Club racers with light sports cars keep asking us for a shock absorber they can rebuild themselves. I want an adjustable coilover, so it also carries the road spring. Plan on 1,200 a year at a works cost of about €260. We turn and mill from bar and tube, have no gun drill, and can't pay for press or forging dies at that volume. Heat treatment and plating go out.

It bolts into clevises with 12.7 mm bolts; the clevises bring their own spacers. At full droop it must measure 410 to 425 mm between bolt centres, with at least 110 mm of stroke. The car has its own bump stops. Springs have a 63.5 mm bore and push with up to 5 kN. Their lower seat is on the customer's suspension arm, and the upper seat needs at least 100 mm of height adjustment. Around the body there's a clear cylinder 95 mm across, which only a flexible line may leave. About 200 mm to one side of the top mount is a free bay, 80 by 80 by 200 mm, with rails to clamp to, if you need it. Keep the damper under 1.9 kg dry.

Peak damping force is 4 kN, and the damper moves at up to 1.5 m/s. Drivers want compression and rebound set separately, in steps they can count: at least 5 for compression and 20 for rebound. Compression has to be set by hand with the car on its wheels; rebound may need a tool. From softest to hardest, the compression setting should change the force by at least 200 N at 0.25 m/s. At workshop temperature the damper's own push on the suspension must stay under 350 N anywhere in the stroke. Expect grit, salt water and oil at 90 °C. Seals must be ordinary catalogue sizes that an owner can change on a bench.

---

**What the loads become inside**

I start with a 44 mm bore and a 5/8 in shaft, 15.84 mm over its chrome. In rebound the oil acts on the ring between them: π/4 × (44² − 15.84²) = 1,323 mm². A force of 4 kN therefore needs 3.0 MPa. With a gas charge of 1.03 MPa that makes about 4 MPa, so I design the oil spaces for 5 MPa.

In compression the spring and the damping force add up at the top eye: 5 + 4 = 9 kN. The lower eye sees 4 kN, because the spring's lower seat is on the arm.

**Where the gas goes**

The entering shaft displaces oil, so the damper needs a gas space, and a floating piston to keep the gas out of the oil. The simplest place is the body. At the brief's limits, 110 mm of stroke and 425 mm of length, this layout would have about 30 mm to spare. Leaving out the 18 mm cap head with its hose port would give 48 mm. A floating piston takes 16 mm, the gas about 36 mm to stay under 350 N, and the hand-set compression valve another 16 mm. That is 68 mm, so it doesn't fit.

A reservoir fixed beside the body would reach 25.4 + 49.5 = 75 mm from the axis, and the clear cylinder ends at 47.5 mm. So the reservoir goes into the free bay at the end of a hose, which also puts the compression knob within reach.

**Body and spring seat**

The body is a 7075 tube, 50.8 mm outside. Its 3.4 mm wall sees 5 × 22 / 3.4 = 32 MPa of hoop stress, and 7075-T6 yields at about 500 MPa. The same tube in steel would weigh 0.79 kg instead of 0.28 kg and take the damper past 1.9 kg.

The spring collar could sit on a snap ring in one of several grooves, but that gives coarse steps. I cut a stub Acme thread, 52.7 mm across with 2.54 mm lead, over 136 mm of the tube. Its lead angle is 0.9°, so friction holds the collar under the spring. Twenty holes take a pin spanner.

Cap and shaft guide screw into the tube with M46 × 1 threads. Their O-rings sit inboard of the threads, so both ends open on a bench.

**A hollow shaft with a neck**

The 5/8 in size is chosen for cost: bush, wiper and seal come from catalogues. As a strut over the full 423 mm, the shaft buckles at π²EI/L² = 34 kN, so bending doesn't decide its size. The inside does, as it must hold the rebound adjuster. The weakest section is the thread relief on the neck, 11 mm outside and 8 mm inside, or 45 mm². There 4 kN gives 89 MPa, and the nut's 34 N m adds about 300 MPa, which hardened and tempered 42CrMo4 carries, as it yields at about 750 MPa.

The bore is 5 mm through 215 mm of steel. We have no gun drill, so we buy drilled bar. The shaft is turned, induction hardened, ground to 15.81 mm, hard chromed and polished. It has 0.05 mm of play in the bush.

**Main valve**

Stacks of thin steel shims cover the piston's ports on both faces. Sprung poppets would need more parts, and an owner can't retune them so cheaply; shims come in stock sizes. Six ports serve compression and three rebound. Compression gets more because its pressure drop lowers the pressure behind the piston, where oil would cavitate first.

**Rebound from below**

Slow rebound oil enters two cross holes in the shaft, passes a needle and leaves through a jet on top. A sprung ball in the jet shuts this path in compression, which keeps the two settings apart.

The needle is moved by a rod and a fine-threaded adjuster in the shaft's foot, turned with a pin through a window in the eyelet. Travel is 4.5 turns of 0.5 mm with six clicks a turn, so 27 clicks.

The rod is aluminium in a steel shaft. From 20 to 90 °C it outgrows the steel by 140 × 11×10⁻⁶ × 70 = 0.11 mm, a little over one click. That narrows the bleed as the oil thins.

**Compression at the reservoir**

A knob turns a drum that brings one of six holes, 2.4 to 1.0 mm, in front of the hose port. Six clicks over 300° end on a stop pin. At 0.25 m/s the 2.4 mm hole drops about 0.105 MPa, which on the shaft's 197 mm² is 21 N. The smallest hole would choke fast oil, so a second path opens under preloaded shims at about 1.3 MPa: 1.3 × 197 = 256 N. Returning oil lifts a separate light check plate.

**Gas side**

At full droop the floating piston has 58 mm below it, or 88 cm³ of nitrogen. The full stroke displaces 24 cm³. An end cap sits on a wire ring, and gas pressure wedges the ring into its groove. Once the gas is let out, the cap pushes in and the ring comes out by hand.

**Made here, bought in**

Cap, eyelet, guide, collar, housing and piston are turned from bar and then milled or drilled. Forging would save metal, but 1,200 a year won't pay for dies. For the same reason the pivot shims and check plate are laser cut from hard strip. Small springs are coiled. Bearings, bush, shims, piston bands, seals, hose, gas valve, balls, clips and the lock nut are bought.

**Putting it together**

1. Press the bearings between their spiral rings. Screw collar and cap onto the tube.
2. Slide the finished guide onto the shaft, stack the valve and tighten its nut. Fit needle and jet from above, rod and adjuster from below, then lock the eyelet with its jam nut.
3. Build drum, knob and valve pack into the housing, and screw the housing into the reservoir tube. Fit the hose.
4. Fill with oil, then fit floating piston, end cap and wire ring. Insert the shaft, bleed, close the guide and charge.

**Check against the brief**

- Length 410 to 425 mm: met, 423 mm.
- Stroke 110 mm: met, 124 mm. Even with the rubber travel ring squashed flat, the piston's shims clear the cap by about 0.5 mm.
- 12.7 mm bolts: met. The balls are 12.7 mm wide in 15.9 mm eyes, so the clevis spacers must reach 1.6 mm inside each face.
- Spring seat: met, with a 63.2 mm pilot and 112 mm of travel in full thread.
- Room: met in the bay, but at the body only as drawn. Its stiff hose end needs a cylinder 94 mm across when it points 27° below horizontal, and would leave the clear space if turned level. Nothing prevents that yet, so the cap needs a stop for the banjo. The reservoir with its fittings takes 67 by 181 mm.
- Loads of 4 and 5 kN: to be tested, with fatigue. By calculation the body tube and the shaft's neck hold them.
- 1.5 m/s: not met until the shaft's plain O-ring is replaced, then to be tested. I estimate that returning oil starts to cavitate at about 1.7 m/s; faster work needs a higher charge.
- Own push under 350 N: met, 1.03 × 197 = 203 N extended and 288 N fully compressed, where the gas reaches 1.46 MPa.
- Steps: met, 27 for rebound with a pin and 6 for compression by hand at the knob.
- 200 N compression range: 235 N by calculation, to be tested. The preload is sensitive: 0.02 mm in the valve plate's dish is worth about 1 bar.
- Mass under 1.9 kg: 1.69 kg estimated, to be weighed.
- Grit, salt and 90 °C: to be tested.
- Bench rebuild: met, with threaded closures, a wire ring and catalogue seals.
- €260: not costed. Stock sizes, bar blanks and the absence of dies serve it.

Some weak spots stay open. The collar has no lock besides friction, which a slack spring takes away, so it needs a clamping screw. The jam nut alone holds the eyelet's depth; that thread should get threadlocker too. The shaft seal is a plain O-ring, usually good for only about 0.5 m/s, so a catalogue PTFE-faced rod seal must replace it. There is no bleed screw, so filling takes care, and owners need a written routine or a screw in the cap. The hose ends swivel freely, so the customer's clamp must carry the reservoir; we still have to agree its design with him.

design.py (build123d, millimetres) builds the pieces and their assembly, and ends with product, the parts list, where each made piece names the folder of its shop programs. Its other words: bodies: what moves as one, the first standing still; joins: how the copies of a body hold; joints: a tree, each at 0 in the pose drawn; holds_by: the pair that keeps a setting, or hand, or load; stops: copies that meet at the end of a range; followers: pushed along until they touch; springs: their two ends; order: each copy with the way it comes from, and how far; show: about six seconds of the product at work; stands: false if it is held, hung or bolted down; mounted: what a wall, door or bench holds; comes_out: pulls right out; part_of: the larger machine; carries: the load of its use; yearly: how many are made in a year; spec: the ratings, loads, sizes and flows of such a product; lead: screwed in along its way; aside: pushed off its place meanwhile. Part 1 of 2:

FILE: design.py
"""Monotube coilover damper with a remote reservoir, fully extended."""
from math import ceil, cos, degrees, hypot, radians, sqrt, tan

from build123d import *


# An outline is a list of (diameter, z) from the bottom up; a third number is the radius
# of the arc that leads to that point, positive if it bulges.

# Body
BORE = 44  # honed
TUBE_D, TUBE_L, TUBE_TOP = 50.8, 186.5, 392
ACME_D, ACME_PITCH, ACME_ANGLE = 52.7, 2.54, 29  # stub Acme, 10 per inch
ACME_DEPTH, ACME_TIP, ACME_PLAY = 0.9, 1.1, 0.3
ACME_ROOT = ACME_D - 2 * ACME_DEPTH
ACME_FROM, ACME_TO = -148, -12
COLLAR_D, COLLAR_RIM, COLLAR_H, COLLAR_Z = 82.5, 9.7, 13.5, -67.7
PILOT_D, PILOT_H = 63.2, 8  # for a 2.5 in coilover spring
COLLAR_BORE = ACME_ROOT + ACME_PLAY
PIN_HOLE, PIN_DEPTH = 6.5, 4  # for a 1/4 in pin spanner
COLLAR_HOLES, GUIDE_HOLES = range(13, 360, 18), range(30, 360, 60)
HEAD_D, CAP_H, GUIDE_H = 49, 18, 11
DIMPLE_D, DIMPLE_DEPTH, DIMPLE_ANGLE = 1.5, 0.3, 122

# The threaded plug of cap, guide and adjuster housing
PLUG_THREAD, PLUG_PITCH, PLUG_L, MOUTH_L = 46, 1, 20, 12
PLUG_D, PLUG_RELIEF, MOUTH_RELIEF, RELIEF_W = BORE - 0.1, 44.5, 46.2, 2
SEAL_ROOT, SEAL_CORD, SEAL_W, SEAL_Z = 40, 2.5, 3.3, -16.7
SKIRT_BORE, CAP_FLOOR, CAP_WELL_D, CAP_WELL_L = 34, -2, 16, 14
CORD, CORD_W, LEAD_IN = 1.5, 2.2, 0.6  # the small O-rings, their grooves and lead-ins

# Eyes, for COM-8 spherical bearings; the car's clevis bears on the balls with its own spacers
EYE_D, EYE_T, EYE_END, CAP_EYE_Z = 35.6, 15.9, 17.2, 48.3
RACE_D, RACE_W, BALL_D, BALL_W, BOLT_D = 25.4, 9.9, 19.8, 12.7, 12.7
EYE_BORE, EYE_CHAMFER = RACE_D - 0.03, 0.4
SPIRAL_D, SPIRAL_T, SPIRAL_GROOVE = 27.1, 1.07, 1.2
CAP_FILLET, EYELET_FILLET, EYELET_FLAT = 1.5, 3, 17.8
EYELET_NECK, EYELET_H = 26, 42.4
WINDOW_W, WINDOW_H, WINDOW_Z, WINDOW_CHAMFER = 16.5, 8.4, 23.7, 0.5
WINDOW_BACK, WINDOW_FLOOR = 3, WINDOW_Z - WINDOW_H / 2

# Shaft, measured from its lower end
SHAFT_D = 15.875
GROUND_D, CHROME = 15.81, 0.015  # plated, it has the 15.82 to 15.85 that a 5/8 in wrapped bush asks for
SHAFT_BORE, SHAFT_IN_EYELET = 5, 14.5
SHAFT_Z = EYE_END + EYELET_H - SHAFT_IN_EYELET
FOOT_THREAD, FOOT_PITCH, FOOT_CORE, FOOT_L = 14.29, 25.4 / 18, 12.9, 22  # 9/16-18 UNF
NECK_THREAD, NECK_PITCH, NECK_CORE, NECK_L = 12.7, 25.4 / 20, 11.5, 37  # 1/2-20 UNF
FOOT_RELIEF, NECK_RELIEF, UNF_RELIEF_W, NECK_PLAIN = 12.4, 11, 2.5, 23
TOP_OUT_SEAT = PLUG_L - 2.5  # sunk in the guide: the piston clears the cap with the travel ring squashed flat
SHOULDER = TUBE_TOP - TUBE_L + TOP_OUT_SEAT - SHAFT_Z
SHAFT_L = SHOULDER + NECK_L
BLEED_D, BLEED_Z = 2.5, SHOULDER - 2.7
JAM_AF, JAM_H = 22.2, 5.5
TRAVEL_BORE, TRAVEL_CORD = 15.24, 5.33  # grips the shaft and marks the travel used
STROKE = SHOULDER - TOP_OUT_SEAT - GUIDE_H - SHAFT_IN_EYELET - JAM_H - TRAVEL_CORD

# Inside the guide
BUSH_SEAT, BUSH_D, BUSH_WALL = 18.26, 18.31, 1.185  # pressed in, the bush closes to 15.89
BUSH_L, BUSH_Z, GUIDE_BORE = 12.7, -13.5, 16.1
GLAND_D, GLAND_W, GLAND_Z = 20.3, 3.5, 2.2
WIPER_D, WIPER_W, WIPER_Z = 22.2, 3.4, 7.7

# Main valve
PISTON_D, PISTON_H, PISTON_EDGE, PISTON_PCD, PISTON_PORT = 43.2, 13.5, 0.4, 29, 7
CHANNEL_W, CHANNEL_DEPTH, HUB_BORE = 7.5, 3, 12.75
REBOUND_PORTS = range(0, 360, 120)
COMPRESSION_PORTS = [a + step for a in REBOUND_PORTS for step in (40, 80)]
BAND_T, BAND_W, BAND_WRAP, BAND_GROOVE, BAND_ROOT, ENERGISER_ROOT = 1.5, 6.1, 356.5, 6.3, 40.9, 38.5
SHIMS, SHIM_T = {"A": 38.1, "B": 34.3, "C": 30.5, "D": 26.7}, 0.2  # stock inch sizes
PISTON_STACK, BLOW_OFF_STACK = "AABBCCDD", "CCC"  # from the seat outward
PIVOT_D, PIVOT_BORE, PIVOT_T = 16, 13, 0.6
TOP_OUT_D, TOP_OUT_T = 28, 3  # a plate behind each stack stops it just short of yield
NUT_AF, NUT_H = 19.05, 11.1

# Jet; its sprung ball shuts the bleed in compression
JET_THREAD, JET_PITCH, JET_THREAD_L, JET_L, JET_AF, JET_HEAD = 8, 1, 11.5, 28, 11, 12
JET_RELIEF, ORIFICE, ORIFICE_L, JET_PASSAGE, OUTLET_D, OUTLET_Z = 6.6, 3, 2, 4, 3, 4.5
JET_BALL, JET_LIFT, CHAMBER_D, CHAMBER_Z, JET_PLUG_Z = 5, 1.2, 6.5, 1.5, 8.5
JET_BALL_Z = CHAMBER_Z - (CHAMBER_D - JET_PASSAGE) / 2 / tan(radians(70)) + sqrt(JET_BALL**2 - JET_PASSAGE**2) / 2
JET_SPRING_D, JET_WIRE, JET_COILS, JET_FREE = 4.2, 0.3, 5, 4.8
JET_SPRING_Z = JET_BALL_Z + sqrt(JET_BALL**2 - (JET_SPRING_D - 2 * JET_WIRE) ** 2) / 2
JET_SPRING_L = JET_PLUG_Z - JET_SPRING_Z

# Rebound adjuster
STEM_BORE, STEM_D, STEM_ROOT, JET_BORE_L, NEEDLE_BORE_L = 6, 5.95, 3.5, NECK_L + 5, NECK_L + 19
NEEDLE_L, NEEDLE_SEAT, NEEDLE_SEAL_Z = 26.5, 22.5, 4
DRUM_AF, DRUM_H, DRUM_NECK, DRUM_HOLE, DRUM_HOLE_DEPTH = 9.5, 4.2, 4.5, 1.8, 2
DRUM_FLATS = range(30, 360, 60)
DUST_BORE, DUST_DEPTH, DUST_ROOT, DUST_CORD, DUST_W = 9.7, 6, 8, 1, 1.4  # seals the shaft's foot
LAND_D, LAND_FROM, LAND_TO = DUST_BORE - 0.2, 8.5, 11.7
DUST_Z = (LAND_FROM + LAND_TO) / 2
CARRIER_D, CARRIER_TO, CLICK_Z, CLICK_FLOOR = 7.8, 19.5, 16.5, -2.7
ADJUSTER_THREAD, ADJUSTER_PITCH, ADJUSTER_RELIEF, ADJUSTER_L = 6, 0.5, 5.2, 30
TURNS_IN, TURNS_OUT = 1, 3.5  # 27 clicks
CLICK_BORE, CLICK_ROOM, FLUTE_D, FLUTE_R, FLUTE_L, ADJUSTER_TAP_L = 8, 14, 2.5, 3.45, 12, 25
ADJUSTER_Z = EYE_END + WINDOW_FLOOR + TURNS_OUT * ADJUSTER_PITCH
NEEDLE_Z = SHAFT_Z + SHAFT_L - JET_L - NEEDLE_SEAT - TURNS_IN * ADJUSTER_PITCH
ROD_D, ROD_L = 4.5, NEEDLE_Z - ADJUSTER_Z - ADJUSTER_L
SIX = range(0, 360, 60)

# Detents
DETENT_BALL, DETENT_HOLE, SPRING_D, SPRING_WIRE = 3, 3.1, 2.9, 0.5
SPRING_COILS, SPRING_FREE = 4, 5.3
KNOB_COILS, KNOB_FREE, KNOB_SPRING_L = 9, 10.2, 8
NEST = sqrt(DETENT_BALL**2 - (SPRING_D - 2 * SPRING_WIRE) ** 2) / 2  # from a spring's end to the centre of its ball
FLUTE_EDGE = (CLICK_BORE**2 - FLUTE_D**2) / (8 * FLUTE_R) + FLUTE_R / 2
CLICK_R = FLUTE_EDGE - sqrt((DETENT_BALL**2 - CLICK_BORE**2) / 4 + FLUTE_EDGE**2)  # the ball rests on a flute's edges
SPRING_L = CLICK_R - NEST - CLICK_FLOOR

# Hose and its ends; the ports are M10 x 1 with an O-ring
PORT_THREAD, PORT_PITCH, PORT_TAP_L, PORT_DRILL_L, STUD_L = 10, 1, 13.7, 15.2, 12.2
PORT_FACE, CAP_PORT_Z, HOUSING_PORT_Z, SPOT_FACE = 23.4, 9, 8, 16
POST_BORE, POST_D, POST_ROOT, POST_COLLAR_D, POST_COLLAR, POST_L = 11, 10.9, 8.5, 13.8, 2.6, 18.2
POST_PASSAGE, POST_CROSS, GALLERY_D, GALLERY_W, POST_SEAL_STEP = 6, 4.5, 8.5, 4.6, 4.4
POST_AF, POST_KEY_DEPTH = 5, 4
BANJO_D, BANJO_W, BANJO_NECK, BANJO_REACH = 19, 13, 8, 16.5
BARB_D, BARB_L, BANJO_PASSAGE, BANJO_GALLERY_D = 6.9, 14, 5, 14.6
GALLERY_Z = POST_COLLAR + BANJO_W / 2
POST_PASSAGE_L = STUD_L + GALLERY_Z + 0.5
CLIP_ROOT, CLIP_W, CLIP_Z = 10.5, 1.1, POST_COLLAR + BANJO_W + 0.7  # DIN 471 groove
HOSE_D, HOSE_BORE = 9.9, 6.35  # dash 5; liner, braid and coat as one wall
CRIMP_D, CRIMP_BORE, CRIMP_L, CRIMP_LIP, TOOTH_D = 11.2, 9.7, 14, 1, 9.2  # as crimped
LOCK_D, HOSE_Z = 6.9, BANJO_REACH + CRIMP_LIP + 1  # the collar's lip closes behind a rib on the stem
BARB_ROOT, BARB_W, BARB_PITCH = BARB_D - 0.5, 1, 3
BARBS = [5 + k * BARB_PITCH for k in range(3)]
SLEEVE_T, SLEEVE_GRIP, SLEEVE_L = 0.3, 0.3, 27
TOP_SWIVEL, LOWER_SWIVEL = 207, 50
HOSE_Y = -PORT_FACE - GALLERY_Z
HOSE_ROUTE = [(-81, 358.5), (-108, 340), (-135.5, 317)]

# Reservoir, measured from the top of its tube
CAN_X, CAN_Z, CAN_LEAN = -199.3, 240.7, 5
CAN_D, CAN_L, CAN_BAND_D, CAN_BAND_L = 49.5, 130, 51, 20
FLANGE_T, LEDGE_Z, HOUSING_H, HOUSING_FILLET = 1.5, 12, 17.2, 3
BLOCK_FLAT, BLOCK_DEPTH, LOWER_CORNER, UPPER_CORNER, BOSS_W, BOSS_BLEND = 23.6, 24, 5, 3, 15, 4.2
KNOB_D, KNOB_H, KNOB_HUB_D, KNOB_HUB_H, KNOB_EDGE, KNOB_GAP = 22.5, 14, 15.4, 1.8, 1, 0.15
KNURL_TEETH, KNURL_LEAD, KNURL_DEPTH = 40, 124, 0.3
KNOB_BORE_L, GRUB_D, GRUB_L, GRUB_Z, STEM_FLAT, STEM_FLAT_L = 11, 4, 8, 7, 2.3, 6
DETENT_R, DETENTS, NOTCH_D, M4_PITCH = 5.35, (0, 180), 3.4, 0.7
DETENT_Z = HOUSING_H - NOTCH_D / 2 + DETENT_BALL / sqrt(2)
KNOB_POCKET = DETENT_Z + NEST + KNOB_SPRING_L - HOUSING_H - KNOB_GAP
HARDEST, SOFTEST = -180, 120  # the knob's first and last click
STOP_D, STOP_L, STOP_R, STOP_ANGLE, STOP_Z = 2, 10, 8.9, 180, HOUSING_H - 2  # the knob's stop pin
TRACK_W, TRACK_DEPTH = 2.5, 2.5  # the pin's groove
STOP_HOLE, OVERRUN = STOP_Z + STOP_L - HOUSING_H - KNOB_GAP, degrees((TRACK_W - STOP_D) / 2 / STOP_R)
METER_BORE, METER_D, METER_FROM, METER_TO, METER_END = NECK_CORE, NECK_CORE - 0.05, 3.5, 12, 27.5
SPINDLE_BORE, SPINDLE_D, SPINDLE_ROOT = 6, 5.95, 3.5
METER_HOLES = dict(zip(range(-90 - SOFTEST, -89 - HARDEST, 60), (2.4, 2, 1.7, 1.4, 1.2, 1)))  # angle: diameter
METER_PORT, METER_PASSAGE, METER_PASSAGE_L = 5.2, 6.1, 6  # between clicks the port spans two holes
SKIRT_L, VALVE_FLOOR, FEED_D, FEED_X, FEED_Y = 25, -10.5, 5, 3.5, -9.5
FEEDS, FEED_L = [(side * FEED_X, FEED_Y, VALVE_FLOOR) for side in (-1, 1)], HOUSING_PORT_Z - VALVE_FLOOR
PLATE_D, PLATE_H, PLATE_ROOT, PLATE_PCD, PLATE_PORT = SKIRT_BORE - 0.1, 8, 31.5, 23.5, 5
PLATE_CHANNEL_W, PLATE_CHANNEL_DEPTH = 5.5, 2
BLOW_OFF_PORTS, RETURN_PORTS = COMPRESSION_PORTS, REBOUND_PORTS
DISH = 0.25  # preloads the flat blow-off shims, which open at 13 bar
DISH_FLAT = PIVOT_D + 2  # the dish's floor reaches past the clamp, so that the shims press at their rim
CHECK_D, CHECK_BORE, CHECK_T, CHECK_LIFT = 31, 15.3, 0.5, 1.2
CHECK_GUIDE, SPACER_D, SPACER_T = CHECK_BORE - 0.3, 17, 7.8
CHECK_SPRING_D, CHECK_WIRE, CHECK_COILS, CHECK_FREE, CHECK_SPRING_L = 19.2, 0.9, 2, 8.8, SPACER_T - CHECK_T
SCREW_L, SCREW_PLAIN, SCREW_HEAD, SCREW_AF = 27.4, 12.4, 3, 6
UNDERCUT_D, UNDERCUT_W = 12.4, 0.5  # lets the square-edged shims lie on the screw's shoulder
FLOAT_D, FLOAT_H, FLOAT_Z, FLOAT_SEAL_Z, FLOAT_BAND_Z, PULLER_D, PULLER_L = 43.6, 16, -53, 3.8, 10.8, 4, 4.5
END_H, END_Z, END_RECESS, END_SEAL_Z = 16, -127, 3.5, 10.5
WIRE, WIRE_GROOVE, WIRE_Z = 1.6, 45.8, -126
WIRE_D = WIRE_GROOVE - WIRE
VALVE_STEM, VALVE_L, VALVE_CAP_Z = 7.75, 16.5, 7.5  # 0.305-32 tyre valve thread

# Turned outlines
PLUG = [(PLUG_D - 1.2, -PLUG_L), (PLUG_D, 1 - PLUG_L), (PLUG_D, 0.5 - MOUTH_L),
        (PLUG_THREAD, 1.5 - MOUTH_L), (PLUG_THREAD, 0)]
MOUTH_MINOR = PLUG_THREAD - 0.9 * PLUG_PITCH  # the thread's crests clear the plug's O-ring
MOUTH = [(BORE, -MOUTH_L - 1.5), (MOUTH_MINOR, -MOUTH_L), (PLUG_THREAD, -MOUTH_L), (PLUG_THREAD, 0)]
EYE_TIP = sqrt(EYE_D**2 - 4 * EYE_END**2)
TUBE = [(TUBE_D - 1, -TUBE_L), (TUBE_D, 0.5 - TUBE_L), (TUBE_D, ACME_FROM), (ACME_D, ACME_FROM + 1),
        (ACME_D, ACME_TO - 1), (TUBE_D, ACME_TO), (TUBE_D, -0.5), (TUBE_D - 1, 0)]
COLLAR = [(PILOT_D - 2, -PILOT_H), (PILOT_D, 1.5 - PILOT_H), (PILOT_D, -4), (PILOT_D - 1.6, -0.8),
          (PILOT_D, 0, -0.8), (COLLAR_D - 0.8, 0), (COLLAR_D, 0.4), (COLLAR_D, COLLAR_RIM), (56, COLLAR_H)]
CAP = PLUG + [(HEAD_D - 0.6, 0), (HEAD_D, 0.3), (HEAD_D, CAP_H - 1), (HEAD_D - 2, CAP_H, 1),
              (EYE_D + 2, CAP_H), (EYE_D, CAP_H + 1, -1), (EYE_D, CAP_EYE_Z),
              (EYE_TIP, CAP_EYE_Z + EYE_END, EYE_D / 2)]
CAP_INSIDE = [(SKIRT_BORE + 1, -PLUG_L), (SKIRT_BORE, 1 - PLUG_L), (SKIRT_BORE, CAP_FLOOR)]
GUIDE = PLUG + [(HEAD_D - 0.6, 0), (HEAD_D, 0.3), (HEAD_D, GUIDE_H - 0.8), (HEAD_D - 1.6, GUIDE_H)]
GUIDE_INSIDE = [(SKIRT_BORE, -PLUG_L), (SKIRT_BORE, -TOP_OUT_SEAT), (22, -TOP_OUT_SEAT), (22, BUSH_Z),
                (BUSH_SEAT + 0.5, BUSH_Z), (BUSH_SEAT, BUSH_Z + 0.6), (BUSH_SEAT, BUSH_Z + BUSH_L),
                (GUIDE_BORE, BUSH_Z + BUSH_L), (GUIDE_BORE, GUIDE_H)]
GUIDE_LIP = [(19, WIPER_Z), (19, GUIDE_H)]
EYELET = [(EYE_TIP, -EYE_END), (EYE_D, 0, EYE_D / 2), (EYELET_NECK, sqrt(EYE_D**2 - EYELET_NECK**2) / 2, EYE_D / 2),
          (EYELET_NECK, 30), (EYE_D - 1.6, 39, -12.5), (EYE_D, 39), (EYE_D, EYELET_H - 0.3), (EYE_D - 0.6, EYELET_H)]
SHAFT = [(FOOT_THREAD - 2, 0), (FOOT_THREAD, 1), (FOOT_THREAD, FOOT_L),
         (GROUND_D, FOOT_L + 1.3), (GROUND_D, SHOULDER - 0.6), (GROUND_D - 0.4, SHOULDER), (NECK_THREAD, SHOULDER),
         (NECK_THREAD, SHAFT_L - 0.9), (NECK_THREAD - 1.8, SHAFT_L)]
# Cones lead the dust seal, the detent ball and the needle's seal into the shaft
FOOT_INSIDE = [(DUST_BORE + 0.7, 0), (DUST_BORE, 0.7), (DUST_BORE, DUST_DEPTH), (CLICK_BORE, DUST_DEPTH + 1.5)]
STEM_LEAD_IN = [(STEM_BORE, SHAFT_L - JET_BORE_L - 1.5), (JET_THREAD - JET_PITCH, SHAFT_L - JET_BORE_L)]
JET = [(JET_RELIEF - 0.6, -JET_L), (JET_RELIEF, 0.3 - JET_L), (JET_RELIEF, -JET_THREAD_L),
       (JET_THREAD, 0.7 - JET_THREAD_L), (JET_THREAD, 0)]
JET_PLUG = [(3, JET_BALL_Z + JET_BALL / 2 + JET_LIFT), (3, JET_PLUG_Z), (CHAMBER_D - 0.3, JET_PLUG_Z),
            (CHAMBER_D + 0.03, JET_PLUG_Z + 0.5), (CHAMBER_D + 0.03, JET_HEAD), (9, JET_HEAD), (9, JET_HEAD + 1)]
PISTON = [(PISTON_D - 2 * PISTON_EDGE, 0), (PISTON_D, PISTON_EDGE), (PISTON_D, PISTON_H - PISTON_EDGE),
          (PISTON_D - 2 * PISTON_EDGE, PISTON_H)]
NEEDLE = [(STEM_D - 0.6, 0), (STEM_D, 0.3), (STEM_D, 7.5), (4, 8.5), (4, NEEDLE_SEAT - 2),
          (1, NEEDLE_L)]
ROD = [(ROD_D - 0.6, 0), (ROD_D, 0.3), (ROD_D, ROD_L - 0.3), (ROD_D - 0.6, ROD_L)]
ADJUSTER = [(DRUM_NECK, DRUM_H), (DRUM_NECK, LAND_FROM), (LAND_D, LAND_FROM), (LAND_D, LAND_TO),
            (CARRIER_D, LAND_TO), (CARRIER_D, CARRIER_TO - 0.3), (CARRIER_D - 0.6, CARRIER_TO),
            (ADJUSTER_THREAD, CARRIER_TO), (ADJUSTER_THREAD, ADJUSTER_L - 0.8), (ADJUSTER_THREAD - 1.6, ADJUSTER_L)]
STUD = [(PORT_THREAD - 1.4, -STUD_L), (PORT_THREAD, 0.7 - STUD_L), (PORT_THREAD, 0)]
POST = STUD + [(POST_COLLAR_D, 0), (POST_COLLAR_D, POST_COLLAR), (POST_D, POST_COLLAR),
               (POST_D, POST_L - 0.6), (POST_D - 1.2, POST_L)]
BANJO = [(0, -BANJO_D / 2), (BANJO_D, 0, BANJO_D / 2), (BANJO_D / 2, BANJO_D / 2 * cos(radians(30)), BANJO_D / 2),
         (BANJO_NECK, BANJO_D / 2, -1.5), (BANJO_NECK, HOSE_Z), (BARB_D, HOSE_Z),
         (BARB_D, BANJO_REACH + BARB_L - 1.5), (BARB_D - 1, BANJO_REACH + BARB_L)]
CRIMP = [(CRIMP_D, 0), (CRIMP_D, CRIMP_L - 2), (CRIMP_D - 0.7, CRIMP_L)]
CRIMP_INSIDE = [(TOOTH_D, CRIMP_LIP), (TOOTH_D, BARBS[-1] + BARB_W / 2), (CRIMP_BORE, BARBS[-1] + BARB_W / 2), (CRIMP_BORE, CRIMP_L)]
CAN = [(CAN_D - 1.2, -CAN_L), (CAN_D, 0.6 - CAN_L), (CAN_D, -CAN_BAND_L - 2), (CAN_BAND_D, -CAN_BAND_L),
       (CAN_BAND_D, -0.4), (CAN_BAND_D - 0.8, 0)]
CAN_INSIDE = [(BORE + 1.2, -CAN_L), (BORE, 1.2 - CAN_L)] + MOUTH
WIRE_SEAT = [(BORE - 1, WIRE_Z - WIRE / 2), (WIRE_D, WIRE_Z - WIRE / 2), (WIRE_GROOVE, WIRE_Z, WIRE / 2),
             (WIRE_GROOVE, WIRE_Z + 1), (BORE - 1, WIRE_Z + 4.5)]  # the ramp leads the seals back into the bore

HOUSING = [(PLUG_D - 1.2, -SKIRT_L), (PLUG_D, 1 - SKIRT_L), *PLUG[2:], (CAN_BAND_D - 0.6, 0), (CAN_BAND_D, 0.3),
           (CAN_BAND_D, HOUSING_H)]
HOUSING_INSIDE = [(SKIRT_BORE + 1, -SKIRT_L), (SKIRT_BORE, 1 - SKIRT_L), (SKIRT_BORE, VALVE_FLOOR),
                  (METER_BORE, VALVE_FLOOR), (METER_BORE, METER_TO)]
HOUSING_TAP_L = 13.2
METER = [(METER_D, METER_FROM), (METER_D, METER_TO - 0.6), (SPINDLE_D + 2, METER_TO), (SPINDLE_D, METER_TO),
         (SPINDLE_D, METER_END - 0.5), (SPINDLE_D - 1, METER_END)]
PLATE, PLATE_DISH = [(PLATE_D, 0), (PLATE_D, PLATE_H)], [(SHIMS["C"], 0), (DISH_FLAT, DISH)]
SPACER = [(CHECK_GUIDE, 0), (CHECK_GUIDE, CHECK_T + CHECK_LIFT), (SPACER_D, CHECK_T + CHECK_LIFT), (SPACER_D, SPACER_T)]
KNOB = [(KNOB_HUB_D, 0), (KNOB_HUB_D, KNOB_HUB_H), (KNOB_D - 2 * KNOB_EDGE, KNOB_HUB_H),
        (KNOB_D, KNOB_HUB_H + KNOB_EDGE), (KNOB_D, KNOB_H - KNOB_EDGE), (KNOB_D - 2 * KNOB_EDGE, KNOB_H)]
SCREW = [(22, -SCREW_HEAD), (22, -1), (PIVOT_D, -1), (PIVOT_D, 0), (NECK_THREAD, 0),
         (NECK_THREAD, SCREW_L - 0.9), (NECK_THREAD - 1.8, SCREW_L)]
FLOAT = [(FLOAT_D - 1.2, 0), (FLOAT_D, 1), (FLOAT_D, FLOAT_H - 1), (FLOAT_D - 1.2, FLOAT_H)]
FLOAT_DISH = [(30, FLOAT_H - 6), (35, FLOAT_H)]
END_CAP = [(WIRE_D - WIRE - 0.2, 0), (WIRE_D - WIRE, WIRE_Z - END_Z),  # a round seat wedges the wire into its groove
           (PLUG_D, WIRE_Z - END_Z + sqrt(WIRE**2 - (WIRE_D - PLUG_D) ** 2) / 2, -WIRE / 2),
           (PLUG_D, END_H - 1), (PLUG_D - 1.2, END_H)]
END_DISH = [(36, 0), (30, END_RECESS)]

UP, DOWN, FRONT, BACK = (0, 0, 1), (0, 0, -1), (0, -1, 0), (0, 1, 0)
CUT = Mode.SUBTRACT


def polar(radius, angle, z=0):
    return Vector(radius, 0, z).rotate(Axis.Z, angle)


def turned(outline, mode=Mode.ADD):
    """Revolves an outline about z."""
    points = [(0, outline[0][1]), *(p for p in outline if p[0]), (0, outline[-1][1])]
    with BuildSketch(Plane.XZ) as section:
        with BuildLine():
            for a, b in zip(points, points[1:] + points[:1]):
                ends = (a[0] / 2, a[1]), (b[0] / 2, b[1])
                RadiusArc(*ends, -b[2]) if len(b) > 2 else Line(*ends)
        make_face()
    revolve(section.sketch, Axis.Z, mode=mode)


def groove(inner, outer, z, width):
    """Cuts a ring groove centred on z."""
    with BuildSketch(Plane.XY.offset(z)) as section:
        Circle(outer / 2)
        Circle(inner / 2, mode=CUT)
    extrude(section.sketch, width / 2, both=True, mode=CUT)


def drilled(d, depth, at, along, point=140):
    """Cuts a hole with its drill's point; 180 gives a flat floor."""
    plane = Plane(at, z_dir=along)
    if depth:
        add(Solid.make_cylinder(d / 2, depth, plane), mode=CUT)
    if point < 180:
        add(Solid.make_cone(d / 2, 0, d / 2 / tan(radians(point / 2)), plane.offset(depth)), mode=CUT)


def hexagon(af, z, height, mode=CUT):
    with BuildSketch(Plane.XY.offset(z)) as section:
        RegularPolygon(af / 2, 6, major_radius=False)
    extrude(section.sketch, height, mode=mode)


def acme(root, crest, phase, z_from, z_to):
    """Cuts a right-handed Acme groove that crosses +x at z = phase."""
    rise = 0.55 * (crest - root)
    mouth = ACME_TIP / 2 + abs(rise) * tan(radians(ACME_ANGLE / 2))
    with BuildPart(mode=Mode.PRIVATE) as turn:
        with BuildLine():
            Helix(ACME_PITCH, ACME_PITCH, root / 2)
        with BuildSketch(Plane.XZ):
            Polygon((root / 2, -ACME_TIP / 2), (root / 2 + rise, -mouth), (root / 2 + rise, mouth),
                    (root / 2, ACME_TIP / 2), align=None)
        sweep(is_frenet=True)
    first, last = (ceil((z - phase) / ACME_PITCH) for z in (z_from - mouth, z_to + mouth))
    with Locations(*[(0, 0, phase + k * ACME_PITCH) for k in range(first - 1, last)]):
        add(turn.part, mode=CUT, clean=False)


def port(at, along, depth):
    """Cuts an M10 x 1 port with its O-ring seat."""
    drilled(PORT_THREAD - PORT_PITCH, depth, at, along)
    drilled(PORT_THREAD, PORT_TAP_L, at, along, 180)
    drilled(POST_BORE, CORD_W, at, along, 180)
    drilled(POST_BORE + LEAD_IN, 0, at, along, 60)


def plug_grooves():
    groove(PLUG_RELIEF, PLUG_THREAD, -RELIEF_W / 2, RELIEF_W)
    groove(SEAL_ROOT, BORE, SEAL_Z, SEAL_W)


def eye(z, step, radius):
    """Cuts an eye's two flats, which end in a filleted step, and its bearing seat."""
    with BuildSketch(Plane.YZ) as flats:
        with Locations(*[(side * (EYE_T + EYE_D) / 2, z) for side in (-1, 1)]):
            RectangleRounded(EYE_D, 2 * abs(step - z) + 4 * radius, radius)
    away = 2 * radius if z > step else -2 * radius
    extrude(Pos(Z=away) * flats.sketch, EYE_D, both=True, mode=CUT)
    seat, face, ring = EYE_BORE / 2, EYE_T / 2, RACE_W / 2
    with BuildSketch(Plane.XY.offset(z)) as section:
        Polygon((0, 0), (seat, 0), (seat, ring), (SPIRAL_D / 2, ring), (SPIRAL_D / 2, ring + SPIRAL_GROOVE),
                (seat, ring + SPIRAL_GROOVE), (seat, face - EYE_CHAMFER), (seat + EYE_CHAMFER, face), (0, face), align=None)
        mirror(about=Plane.XZ)
    revolve(section.sketch, Axis((0, 0, z), BACK), mode=CUT)


def ported_disc(outline, pcd, port_d, width, depth, fed_from_above, fed_from_below):
    """A valve disc: each port is fed by an open channel in one face and shut by shims on the other."""
    d, height = max(outline)[0], outline[-1][1]
    turned(outline)
    Hole(HUB_BORE / 2)
    for angles, z in ((fed_from_above, height), (fed_from_below, 0)):
        with BuildSketch(Plane.XY.offset(z)) as channels:
            with Locations(*[Rot(Z=a) * Pos(d / 2, 0) for a in angles]):
                SlotCenterToCenter(d - pcd, width)
        extrude(channels.sketch, depth, both=True, mode=CUT)
        with Locations(*[polar(pcd / 2, a) for a in angles]):
            Hole(port_d / 2)


def washer(outer, inner, height):
    with BuildPart() as p:
        with BuildSketch():
            Circle(outer / 2)
            Circle(inner / 2, mode=CUT)
        extrude(amount=height)
    return p.part


def coil(outer, wire, length):
    return washer(outer, outer - 2 * wire, length)


def split_ring(outer, wall, height, wrap):
    with BuildPart() as p:
        with BuildSketch(Plane.XZ):
            with Locations((outer / 2, 0)):
                Rectangle(wall, height, align=(Align.MAX, Align.MIN))
        revolve(axis=Axis.Z, revolution_arc=wrap)
    return p.part


def nut_outline(af, height):
    corners = af / cos(radians(30)) + 0.2
    bevel = (corners - af) / 2 * tan(radians(30))
    return [(af - 0.2, 0), (corners, bevel), (corners, height - bevel), (af - 0.2, height)]


def nut(af, height, thread):
    with BuildPart() as p:
        turned(nut_outline(af, height))
        hexagon(af, 0, height, Mode.INTERSECT)
        Hole(thread / 2)
    return p.part


def o_ring(bore, cord):
    with BuildPart() as p:
        Torus((bore + cord) / 2, cord / 2)
    return p.part


def make_body_tube():
    with BuildPart() as p:
        turned(TUBE)
        turned([(d, -TUBE_L - z) for d, z in reversed(MOUTH)] + MOUTH, CUT)
        for z in (RELIEF_W / 2 - MOUTH_L, MOUTH_L - RELIEF_W / 2 - TUBE_L):
            groove(BORE, MOUTH_RELIEF, z, RELIEF_W)
        acme(ACME_ROOT, ACME_D, COLLAR_Z + ACME_PITCH / 2, ACME_FROM, ACME_TO)
    return p.part


def make_spring_collar():
    with BuildPart() as p:
        turned(COLLAR)
        Hole(COLLAR_BORE / 2)
        for a in COLLAR_HOLES:
            drilled(PIN_HOLE, PIN_DEPTH, polar(COLLAR_D / 2, a, COLLAR_RIM / 2), polar(-1, a), 118)
        acme(ACME_D + ACME_PLAY, COLLAR_BORE, 0, -PILOT_H, COLLAR_H)
    return p.part


def make_body_cap():
    with BuildPart() as p:
        turned(CAP)
        turned(CAP_INSIDE, CUT)
        plug_grooves()
        eye(CAP_EYE_Z, CAP_H, CAP_FILLET)
        mouth = (0, -PORT_FACE, CAP_PORT_Z)
        drilled(SPOT_FACE, HEAD_D, mouth, FRONT, 180)
        port(mouth, BACK, PORT_FACE - CAP_WELL_D / 4)
        drilled(CAP_WELL_D, CAP_WELL_L, (0, 0, CAP_FLOOR), UP)
    return p.part


def make_shaft_guide():
    with BuildPart() as p:
        turned(GUIDE)
        turned(GUIDE_INSIDE, CUT)
        turned(GUIDE_LIP, CUT)
        plug_grooves()
        groove(SHAFT_D, GLAND_D, GLAND_Z, GLAND_W)
        groove(SHAFT_D, WIPER_D, WIPER_Z, WIPER_W)
        for a in GUIDE_HOLES:
            drilled(PIN_HOLE, PIN_DEPTH, polar(HEAD_D / 2, a, GUIDE_H / 2), polar(-1, a), 118)
        drilled(DIMPLE_D, DIMPLE_DEPTH, polar(HEAD_D / 2, DIMPLE_ANGLE, GUIDE_H / 2), polar(-1, DIMPLE_ANGLE), 118)
    return p.part


def make_wiper():
    with BuildPart() as p:
        turned([(WIPER_D, -WIPER_W / 2), (WIPER_D, WIPER_W / 2), (18.8, WIPER_W / 2), (17.2, 3.8)])
        turned([(17.5, -WIPER_W / 2), (17.5, 1), (SHAFT_D - 0.3, 3.3), (SHAFT_D - 0.3, 3.8)], CUT)
    return p.part


def make_shaft():
    with BuildPart() as p:
        turned(SHAFT)
        groove(FOOT_RELIEF, FOOT_THREAD, FOOT_L - UNF_RELIEF_W / 2, UNF_RELIEF_W)
        groove(NECK_RELIEF, SHAFT_D, SHOULDER + NECK_PLAIN + UNF_RELIEF_W / 2, UNF_RELIEF_W)
        Hole(SHAFT_BORE / 2)
        foot, top = (0, 0, 0), (0, 0, SHAFT_L)
        turned(FOOT_INSIDE, CUT)
        drilled(CLICK_BORE, CLICK_ROOM, foot, UP)
        for a in SIX:  # the flutes that the ball clicks into
            drilled(FLUTE_D, FLUTE_L, polar(FLUTE_R, a), UP, 118)
        drilled(ADJUSTER_THREAD - ADJUSTER_PITCH, ADJUSTER_TAP_L + 2, foot, UP)
        drilled(ADJUSTER_THREAD, ADJUSTER_TAP_L, foot, UP, 180)
        drilled(JET_THREAD - JET_PITCH, JET_BORE_L, top, DOWN)  # the needle's seal clears the cross holes
        turned(STEM_LEAD_IN, CUT)
        drilled(JET_THREAD, JET_THREAD_L + 2, top, DOWN, 180)
        drilled(STEM_BORE, NEEDLE_BORE_L, top, DOWN)
        drilled(BLEED_D, 2 * SHAFT_D, (-SHAFT_D, 0, BLEED_Z), (1, 0, 0))
    return p.part


def make_eyelet():
    with BuildPart() as p:
        turned(EYELET)
        eye(0, EYELET_FLAT, EYELET_FILLET)
        drilled(FOOT_CORE, EYELET_H - WINDOW_FLOOR, (0, 0, EYELET_H), DOWN, 180)
        drilled(FOOT_THREAD, SHAFT_IN_EYELET + 2.5, (0, 0, EYELET_H), DOWN, 180)
        with BuildSketch(Plane.XZ.offset(-WINDOW_BACK)):
            with Locations((0, WINDOW_Z)):
                SlotOverall(WINDOW_W, WINDOW_H)
        extrude(amount=EYE_D, mode=CUT)
        rim = [e for e in p.edges(Select.LAST) if abs(hypot((e @ 0.5).X, (e @ 0.5).Y) - EYELET_NECK / 2) < 0.01]
        chamfer(rim, WINDOW_CHAMFER)
    return p.part


def make_jam_nut():
    return nut(JAM_AF, JAM_H, FOOT_THREAD)


def make_piston():
    with BuildPart() as p:
        ported_disc(PISTON, PISTON_PCD, PISTON_PORT, CHANNEL_W, CHANNEL_DEPTH, COMPRESSION_PORTS, REBOUND_PORTS)
        groove(BAND_ROOT, BORE, PISTON_H / 2, BAND_GROOVE)
        groove(ENERGISER_ROOT, BORE, PISTON_H / 2, CORD_W)
    return p.part


def make_piston_band():
    return split_ring(BORE, BAND_T, BAND_W, BAND_WRAP)


def make_shim(size):
    return washer(SHIMS[size], HUB_BORE, SHIM_T)


def make_pivot_shim():
    return washer(PIVOT_D, PIVOT_BORE, PIVOT_T)


def make_check_plate():
    return washer(CHECK_D, CHECK_BORE, CHECK_T)


def make_check_spring():
    return coil(CHECK_SPRING_D, CHECK_WIRE, CHECK_SPRING_L)


def make_spacer_washer():  # guides the check plate and its spring, and limits the lift
    with BuildPart() as p:
        turned(SPACER)
        Hole(HUB_BORE / 2)
    return p.part


def make_top_out_plate():
    return washer(TOP_OUT_D, HUB_BORE, TOP_OUT_T)


def make_jet():
    with BuildPart() as p:
        turned(JET + nut_outline(JET_AF, JET_HEAD))
        hexagon(JET_AF, -JET_L, JET_L + JET_HEAD, Mode.INTERSECT)
        groove(JET_RELIEF, JET_THREAD, -RELIEF_W / 2, RELIEF_W)
        Hole(ORIFICE / 2)
        drilled(JET_PASSAGE, JET_HEAD + JET_L - ORIFICE_L, (0, 0, JET_HEAD), DOWN)
        drilled(CHAMBER_D, JET_HEAD - CHAMBER_Z, (0, 0, JET_HEAD), DOWN)
        drilled(OUTLET_D, JET_AF, (0, -JET_AF / 2, OUTLET_Z), BACK)
    return p.part


def make_jet_plug():
    with BuildPart() as p:
        turned(JET_PLUG)
    return p.part


def make_jet_spring():
    return coil(JET_SPRING_D, JET_WIRE, JET_SPRING_L)


def make_needle():
    with BuildPart() as p:
        turned(NEEDLE)
        groove(STEM_ROOT, STEM_BORE, NEEDLE_SEAL_Z, CORD_W)
    return p.part


def make_metering_rod():
    with BuildPart() as p:
        turned(ROD)
    return p.part

def make_rebound_adjuster():
    with BuildPart() as p:
        turned(ADJUSTER)
        hexagon(DRUM_AF, 0, DRUM_H, Mode.ADD)
        groove(DUST_ROOT, DUST_BORE, DUST_Z, DUST_W)
        groove(ADJUSTER_RELIEF, ADJUSTER_THREAD, CARRIER_TO + RELIEF_W / 2, RELIEF_W)
        for a in DRUM_FLATS:
            drilled(DRUM_HOLE, DRUM_HOLE_DEPTH, polar(DRUM_AF / 2, a, DRUM_H / 2), polar(-1, a), 118)
        drilled(DETENT_HOLE, CARRIER_D, (CLICK_FLOOR, 0, CLICK_Z), (1, 0, 0), 180)
    return p.part


def make_detent_spring():
    return coil(SPRING_D, SPRING_WIRE, SPRING_L)


def make_knob_spring():
    return coil(SPRING_D, SPRING_WIRE, KNOB_SPRING_L)


def make_bearing_race():
    with BuildPart() as p:
        Cylinder(RACE_D / 2, RACE_W)
        chamfer(p.edges().filter_by(GeomType.CIRCLE), 0.4)
        Sphere(BALL_D / 2 + 0.02, mode=CUT)
    return p.part


def make_bearing_ball():
    with BuildPart() as p:
        face = sqrt(BALL_D**2 - BALL_W**2)
        turned([(face, -BALL_W / 2), (face, BALL_W / 2, BALL_D / 2)])
        Hole(BOLT_D / 2)
    return p.part


def make_retaining_ring():
    return split_ring(SPIRAL_D, 2.2, SPIRAL_T, 335)  # its two turns as one


def make_banjo_post():
    with BuildPart() as p:
        turned(POST)
        groove(POST_ROOT, PORT_THREAD, -CORD_W / 2, CORD_W)
        groove(GALLERY_D, POST_BORE, GALLERY_Z, GALLERY_W)
        for side in (-1, 1):
            groove(POST_ROOT, POST_BORE, GALLERY_Z + side * POST_SEAL_STEP, CORD_W)
        groove(CLIP_ROOT, POST_BORE, CLIP_Z, CLIP_W)
        drilled(POST_PASSAGE, POST_PASSAGE_L, (0, 0, -STUD_L), UP)
        drilled(POST_CROSS, POST_BORE, (-POST_BORE / 2, 0, GALLERY_Z), (1, 0, 0))
        drilled(POST_AF + 0.1, POST_KEY_DEPTH + 1, (0, 0, POST_L), DOWN)
        drilled(POST_AF + 1, 0, (0, 0, POST_L), DOWN, 90)
        hexagon(POST_AF, POST_L, -POST_KEY_DEPTH)
    return p.part


def make_banjo():
    with BuildPart() as p:
        turned(BANJO)
        groove(LOCK_D, CRIMP_D, BANJO_REACH + CRIMP_LIP / 2, CRIMP_LIP)
        for z in BARBS:
            groove(BARB_ROOT, BANJO_NECK, BANJO_REACH + z, BARB_W)
        drilled(BANJO_PASSAGE, BANJO_REACH + BARB_L, (0, 0, 0), UP)
        for side in (-1, 1):
            face = (0, side * BANJO_W / 2, 0)
            split(bisect_by=Plane(face, z_dir=(0, -side, 0)))
            drilled(POST_BORE + 0.8, 0, face, (0, -side, 0), 60)
            drilled(BANJO_GALLERY_D, 0, (0, 0, 0), (0, side, 0), 60)  # the gallery's flanks lead the O-rings over it
        drilled(POST_BORE, BANJO_D, (0, -BANJO_D / 2, 0), BACK)
    return p.part


def make_circlip():
    with BuildPart() as p:
        with BuildSketch():
            with Locations((-0.3, 0)):
                Circle(6.7)
            with Locations((6.3, 0)):
                RectangleRounded(3.8, 7, 1.3)
            Circle(CLIP_ROOT / 2, mode=CUT)
            Rectangle(9, 0.8, align=(Align.MIN, Align.CENTER), mode=CUT)
            with Locations((6.6, -1.9), (6.6, 1.9)):
                Circle(0.75, mode=CUT)
        extrude(amount=0.5, both=True)
    return p.part


def make_crimp_collar(outside=CRIMP, wider=0, lip=LOCK_D):
    """As crimped, with teeth that bite the hose's bared braid; the blank is wider."""
    with BuildPart() as p:
        turned(outside)
        turned([(d + wider, z) for d, z in CRIMP_INSIDE], CUT)
        Hole(lip / 2)
        for z in BARBS:
            groove(lip, CRIMP_BORE + wider, z - BARB_PITCH / 2, BARB_PITCH - BARB_W)
    return p.part


def make_shrink_sleeve():
    inside = [(d - SLEEVE_GRIP, z) for d, z in CRIMP + [(HOSE_D, CRIMP_L + 2), (HOSE_D, SLEEVE_L)]]
    with BuildPart() as p:
        turned([(CRIMP_D, -SLEEVE_T), *[(d + 2 * SLEEVE_T, z) for d, z in CRIMP], (HOSE_D + 1, SLEEVE_L)])
        turned([(BANJO_NECK + 1, -SLEEVE_T), (BANJO_NECK + 1, 0), *inside], CUT)
    return p.part


def make_hose(start, end):
    """Runs from the stem of one banjo to that of the other."""
    straight = BANJO_REACH + SLEEVE_L
    a, b, c, d = ((place * Pos(Z=z)).position for place, z in ((start, HOSE_Z), (start, straight), (end, straight), (end, HOSE_Z)))
    with BuildPart() as p:
        with BuildLine():
            first, last = Line(a, b), Line(c, d)
            Spline(b, *[(x, HOSE_Y, z) for x, z in HOSE_ROUTE], c, tangents=(first % 1, last % 0))
        with BuildSketch(Plane(a, z_dir=b - a)):
            Circle(HOSE_D / 2)
            Circle(HOSE_BORE / 2, mode=CUT)
        sweep()
    return p.part


def make_reservoir_tube():
    with BuildPart() as p:
        turned(CAN)
        turned(CAN_INSIDE, CUT)
        groove(BORE, MOUTH_RELIEF, RELIEF_W / 2 - MOUTH_L, RELIEF_W)
        turned(WIRE_SEAT, CUT)
    return p.part


def housing_plan(corner):
    """The valve block and its port boss, seen from above."""
    with BuildSketch() as plan:
        RectangleRounded(BLOCK_FLAT + 2 * corner, BLOCK_DEPTH, corner)
        Rectangle(BOSS_W, CAN_BAND_D / 2 + 1, align=(Align.CENTER, Align.MAX))
        roots = [v for v in plan.vertices().group_by(Axis.Y)[1] if abs(v.X) < BOSS_W / 2 + 1]
        fillet(roots, BOSS_BLEND)
    return plan.sketch


def housing_tier(corner, z):
    """The block standing on a floor at z, with a fillet round its foot."""
    with BuildPart(mode=Mode.PRIVATE) as p:
        turned([(2 * CAN_D, -SKIRT_L), (2 * CAN_D, z)])
        extrude(housing_plan(corner), HOUSING_H + 1)
        floor = p.faces().filter_by(Plane.XY).sort_by(Axis.Z)[1]
        fillet(floor.inner_wires()[0].edges(), HOUSING_FILLET)
    return p.part


def make_adjuster_housing():
    with BuildPart() as p:
        turned(HOUSING)
        add(housing_tier(LOWER_CORNER, FLANGE_T), mode=Mode.INTERSECT)
        add(housing_tier(UPPER_CORNER, LEDGE_Z), mode=Mode.INTERSECT)
        split(bisect_by=Plane((0, -PORT_FACE, 0), z_dir=BACK))
        turned(HOUSING_INSIDE, CUT)
        plug_grooves()
        drilled(NECK_THREAD, HOUSING_TAP_L, (0, 0, VALVE_FLOOR), UP, 180)
        Hole(SPINDLE_BORE / 2)
        drilled(SPINDLE_BORE + LEAD_IN, 0, (0, 0, METER_TO), UP, 60)
        mouth = (0, -PORT_FACE, HOUSING_PORT_Z)
        port(mouth, BACK, PORT_DRILL_L)
        drilled(METER_PORT, PORT_FACE, mouth, BACK)
        for at in FEEDS:
            drilled(FEED_D, FEED_L, at, UP, 118)
        for a in SIX:
            drilled(NOTCH_D, 0, polar(DETENT_R, a, HOUSING_H), DOWN, 90)
        with BuildSketch(Plane.XY.offset(HOUSING_H)):
            with BuildLine(mode=Mode.PRIVATE):
                track = CenterArc((0, 0), STOP_R, STOP_ANGLE + HARDEST, SOFTEST - HARDEST)
            SlotArc(track, TRACK_W)
        extrude(amount=-TRACK_DEPTH, mode=CUT)
    return p.part


def make_metering_drum():
    with BuildPart() as p:
        turned(METER)
        groove(SPINDLE_ROOT, SPINDLE_BORE, (METER_TO + HOUSING_H) / 2, CORD_W)
        drilled(METER_PASSAGE, METER_PASSAGE_L, (0, 0, METER_FROM), UP)
        for a, d in METER_HOLES.items():
            drilled(d, METER_D / 2, polar(METER_D / 2, a, HOUSING_PORT_Z), polar(-1, a), 180)
        with Locations((0, STEM_FLAT, METER_END)):
            Box(SPINDLE_D, SPINDLE_D, STEM_FLAT_L, align=(Align.CENTER, Align.MIN, Align.MAX), mode=CUT)
    return p.part


def make_knob():
    with BuildPart() as p:
        turned(KNOB)
        drilled(SPINDLE_BORE, KNOB_BORE_L, (0, 0, 0), UP)
        for a in DETENTS:
            drilled(DETENT_HOLE, KNOB_POCKET, polar(DETENT_R, a), UP, 180)
        drilled(STOP_D, STOP_HOLE, polar(STOP_R, STOP_ANGLE), UP)
        with BuildSketch(mode=Mode.PRIVATE) as teeth:
            Polygon(*[polar(KNOB_D / 2 + (0.2 if k % 2 else -KNURL_DEPTH), 180 * k / KNURL_TEETH)
                      for k in range(2 * KNURL_TEETH)], align=None)
        for hand in (1, -1):  # diamond knurl
            twist = hand * 360 * KNOB_H / KNURL_LEAD
            add(Solid.extrude_linear_with_rotation(teeth.face(), (0, 0, 0), (0, 0, KNOB_H), twist),
                mode=Mode.INTERSECT, clean=False)
        drilled(GRUB_D, KNOB_D, (0, 0, GRUB_Z), BACK)
    return p.part


def make_set_screw():
    with BuildPart() as p:
        turned([(GRUB_D - 0.9, -GRUB_L), (GRUB_D, 0.48 - GRUB_L), (GRUB_D, 0)])
        hexagon(2, 0, -1.6)
    return p.part


def make_stop_pin():
    with BuildPart() as p:
        turned([(STOP_D - 0.4, 0), (STOP_D, 0.2), (STOP_D, STOP_L - 0.2), (STOP_D - 0.4, STOP_L)])
    return p.part


def make_valve_plate():
    with BuildPart() as p:
        ported_disc(PLATE, PLATE_PCD, PLATE_PORT, PLATE_CHANNEL_W, PLATE_CHANNEL_DEPTH, BLOW_OFF_PORTS, RETURN_PORTS)
        turned(PLATE_DISH, CUT)
        groove(PLATE_ROOT, SKIRT_BORE, PLATE_H / 2, CORD_W)
    return p.part


def make_hollow_screw():
    with BuildPart() as p:
        turned(SCREW)
        groove(NECK_RELIEF, PIVOT_D, SCREW_PLAIN + RELIEF_W / 2, RELIEF_W)
        groove(UNDERCUT_D, PIVOT_D, UNDERCUT_W / 2, UNDERCUT_W)
        Hole(METER_PASSAGE / 2)
        hexagon(SCREW_AF, -SCREW_HEAD, SCREW_AF)
    return p.part


def make_floating_piston():
    with BuildPart() as p:
        turned(FLOAT)
        turned(FLOAT_DISH, CUT)
        groove(SEAL_ROOT, BORE, FLOAT_SEAL_Z, SEAL_W)
        groove(BAND_ROOT, BORE, FLOAT_BAND_Z, BAND_GROOVE)
        drilled(PULLER_D - M4_PITCH, PULLER_L + 3, (0, 0, 0), UP)
        drilled(PULLER_D, PULLER_L, (0, 0, 0), UP, 180)  # thread for the extractor
    return p.part


def make_end_cap():
    with BuildPart() as p:
        turned(END_CAP)
        turned(END_DISH, CUT)
        groove(SEAL_ROOT, BORE, END_SEAL_Z, SEAL_W)
        Hole(PORT_THREAD / 2)
        drilled(POST_BORE, CORD_W, (0, 0, END_RECESS), UP, 180)
        drilled(POST_BORE + LEAD_IN, 0, (0, 0, END_RECESS), UP, 60)
    return p.part


def make_wire_ring():
    with BuildPart() as p:
        with BuildSketch(Plane.XZ):
            with Locations((WIRE_D / 2, 0)):
                Circle(WIRE / 2)
        revolve(axis=Axis.Z, revolution_arc=340)
    return p.part


def make_gas_valve():  # solid, without its core
    with BuildPart() as p:
        turned(STUD + [(VALVE_STEM, 0), (VALVE_STEM, VALVE_L)])
        groove(POST_ROOT, PORT_THREAD, -CORD_W / 2, CORD_W)
        hexagon(14, 0, 5, Mode.ADD)
    return p.part


def make_valve_cap():
    with BuildPart() as p:
        turned([(8.4, 0), (9.3, 0.6), (9.3, 4.5), (10.5, 5), (10.5, 10.6), (6.5, 13.4, 4)])
        groove(9.7, 11, 7.8, 0.8)
        with Locations((0, 0, 7.8)), PolarLocations(5.3, 30):
            Box(0.5, 0.5, 7, rotation=(0, 0, 45), mode=CUT)
        drilled(VALVE_STEM, VALVE_L - VALVE_CAP_Z, (0, 0, 0), UP, 180)
    return p.part


# Places
FACING = Rot(X=90)
BODY = Pos(Z=TUBE_TOP)
GUIDE_AT = Pos(Z=TUBE_TOP - TUBE_L) * Rot(Z=-4) * Rot(X=180)
EYES = [BODY * Pos(Z=CAP_EYE_Z) * FACING, Pos(Z=EYE_END) * FACING]
JAM_Z = EYE_END + EYELET_H
STACK = len(PISTON_STACK) * SHIM_T
PISTON_Z = SHAFT_Z + SHOULDER + TOP_OUT_T + PIVOT_T + STACK
PACK_TOP = PISTON_Z + PISTON_H + STACK + PIVOT_T
SHAFT_TURN = Rot(Z=20)
JET_AT = Pos(Z=SHAFT_Z + SHAFT_L)
ADJUSTER_AT = Pos(Z=ADJUSTER_Z) * SHAFT_TURN
CLICK_AT = ADJUSTER_AT * Pos(CLICK_FLOOR, 0, CLICK_Z) * Rot(Y=90)
CAN_AT = Pos(CAN_X, 0, CAN_Z) * Rot(Y=CAN_LEAN)
DETENTS_AT = [CAN_AT * Pos(polar(DETENT_R, a, DETENT_Z + NEST + KNOB_SPRING_L)) * Rot(X=180) for a in DETENTS]

PLATE_Z = VALVE_FLOOR - SPACER_T - PLATE_H
CHECK_AT = CAN_AT * Pos(Z=PLATE_Z + PLATE_H)
SCREW_AT = CAN_AT * Pos(Z=PLATE_Z + DISH - len(BLOW_OFF_STACK) * SHIM_T)
POSTS = [BODY * Pos(0, -PORT_FACE, CAP_PORT_Z) * FACING, CAN_AT * Pos(0, -PORT_FACE, HOUSING_PORT_Z) * FACING]
BANJOS = [Pos((post * Pos(Z=GALLERY_Z)).position) * Rot(Y=90 - a) for post, a in zip(POSTS, (TOP_SWIVEL, LOWER_SWIVEL))]
VALVE_AT = CAN_AT * Pos(Z=END_Z + END_RECESS) * Rot(X=180)
SHIM_PLACES = [  # the compression stack, the rebound stack and the reservoir's blow-off stack, each from the bottom up
    *[(size, Pos(Z=PISTON_Z - STACK + k * SHIM_T)) for k, size in enumerate(reversed(PISTON_STACK))],
    *[(size, Pos(Z=PISTON_Z + PISTON_H + k * SHIM_T)) for k, size in enumerate(PISTON_STACK)],
    *[(size, SCREW_AT * Pos(Z=k * SHIM_T)) for k, size in enumerate(reversed(BLOW_OFF_STACK))],
]


if __name__ == "__main__":
    bore_seal, port_seal, stem_seal = o_ring(SEAL_ROOT, SEAL_CORD), o_ring(POST_ROOT, CORD), o_ring(STEM_ROOT, CORD)
    assembly = Compound(children=[
        BODY * make_body_tube(),  # Body tube-1
        BODY * make_body_cap(),  # Body cap-1
        BODY * Pos(Z=COLLAR_Z) * make_spring_collar(),  # Spring collar-1
        GUIDE_AT * make_shaft_guide(),  # Shaft guide-1
        GUIDE_AT * Pos(Z=BUSH_Z) * washer(BUSH_D, BUSH_D - 2 * BUSH_WALL, BUSH_L),  # Guide bush-1
        GUIDE_AT * Pos(Z=GLAND_Z) * o_ring(15.54, 2.62),  # Shaft seal-1
        GUIDE_AT * Pos(Z=WIPER_Z) * make_wiper(),  # Wiper-1
        *[at * Pos(Z=SEAL_Z) * bore_seal for at in (BODY, GUIDE_AT, CAN_AT)],  # Bore seal
        *[CAN_AT * Pos(Z=z) * bore_seal for z in (FLOAT_Z + FLOAT_SEAL_Z, END_Z + END_SEAL_Z)],  # Bore seal
        *[at * make_bearing_race() for at in EYES],  # Bearing race
        *[at * make_bearing_ball() for at in EYES],  # Bearing ball
        *[at * Rot(X=a) * Pos(Z=RACE_W / 2) * Rot(Z=gap) * make_retaining_ring()
          for at, gap in zip(EYES, (35, 200)) for a in (0, 180)],  # Retaining ring
        Pos(Z=SHAFT_Z) * SHAFT_TURN * make_shaft(),  # Shaft-1
        Pos(Z=EYE_END) * make_eyelet(),  # Eyelet-1
        Pos(Z=JAM_Z) * Rot(Z=39) * make_jam_nut(),  # Jam nut-1
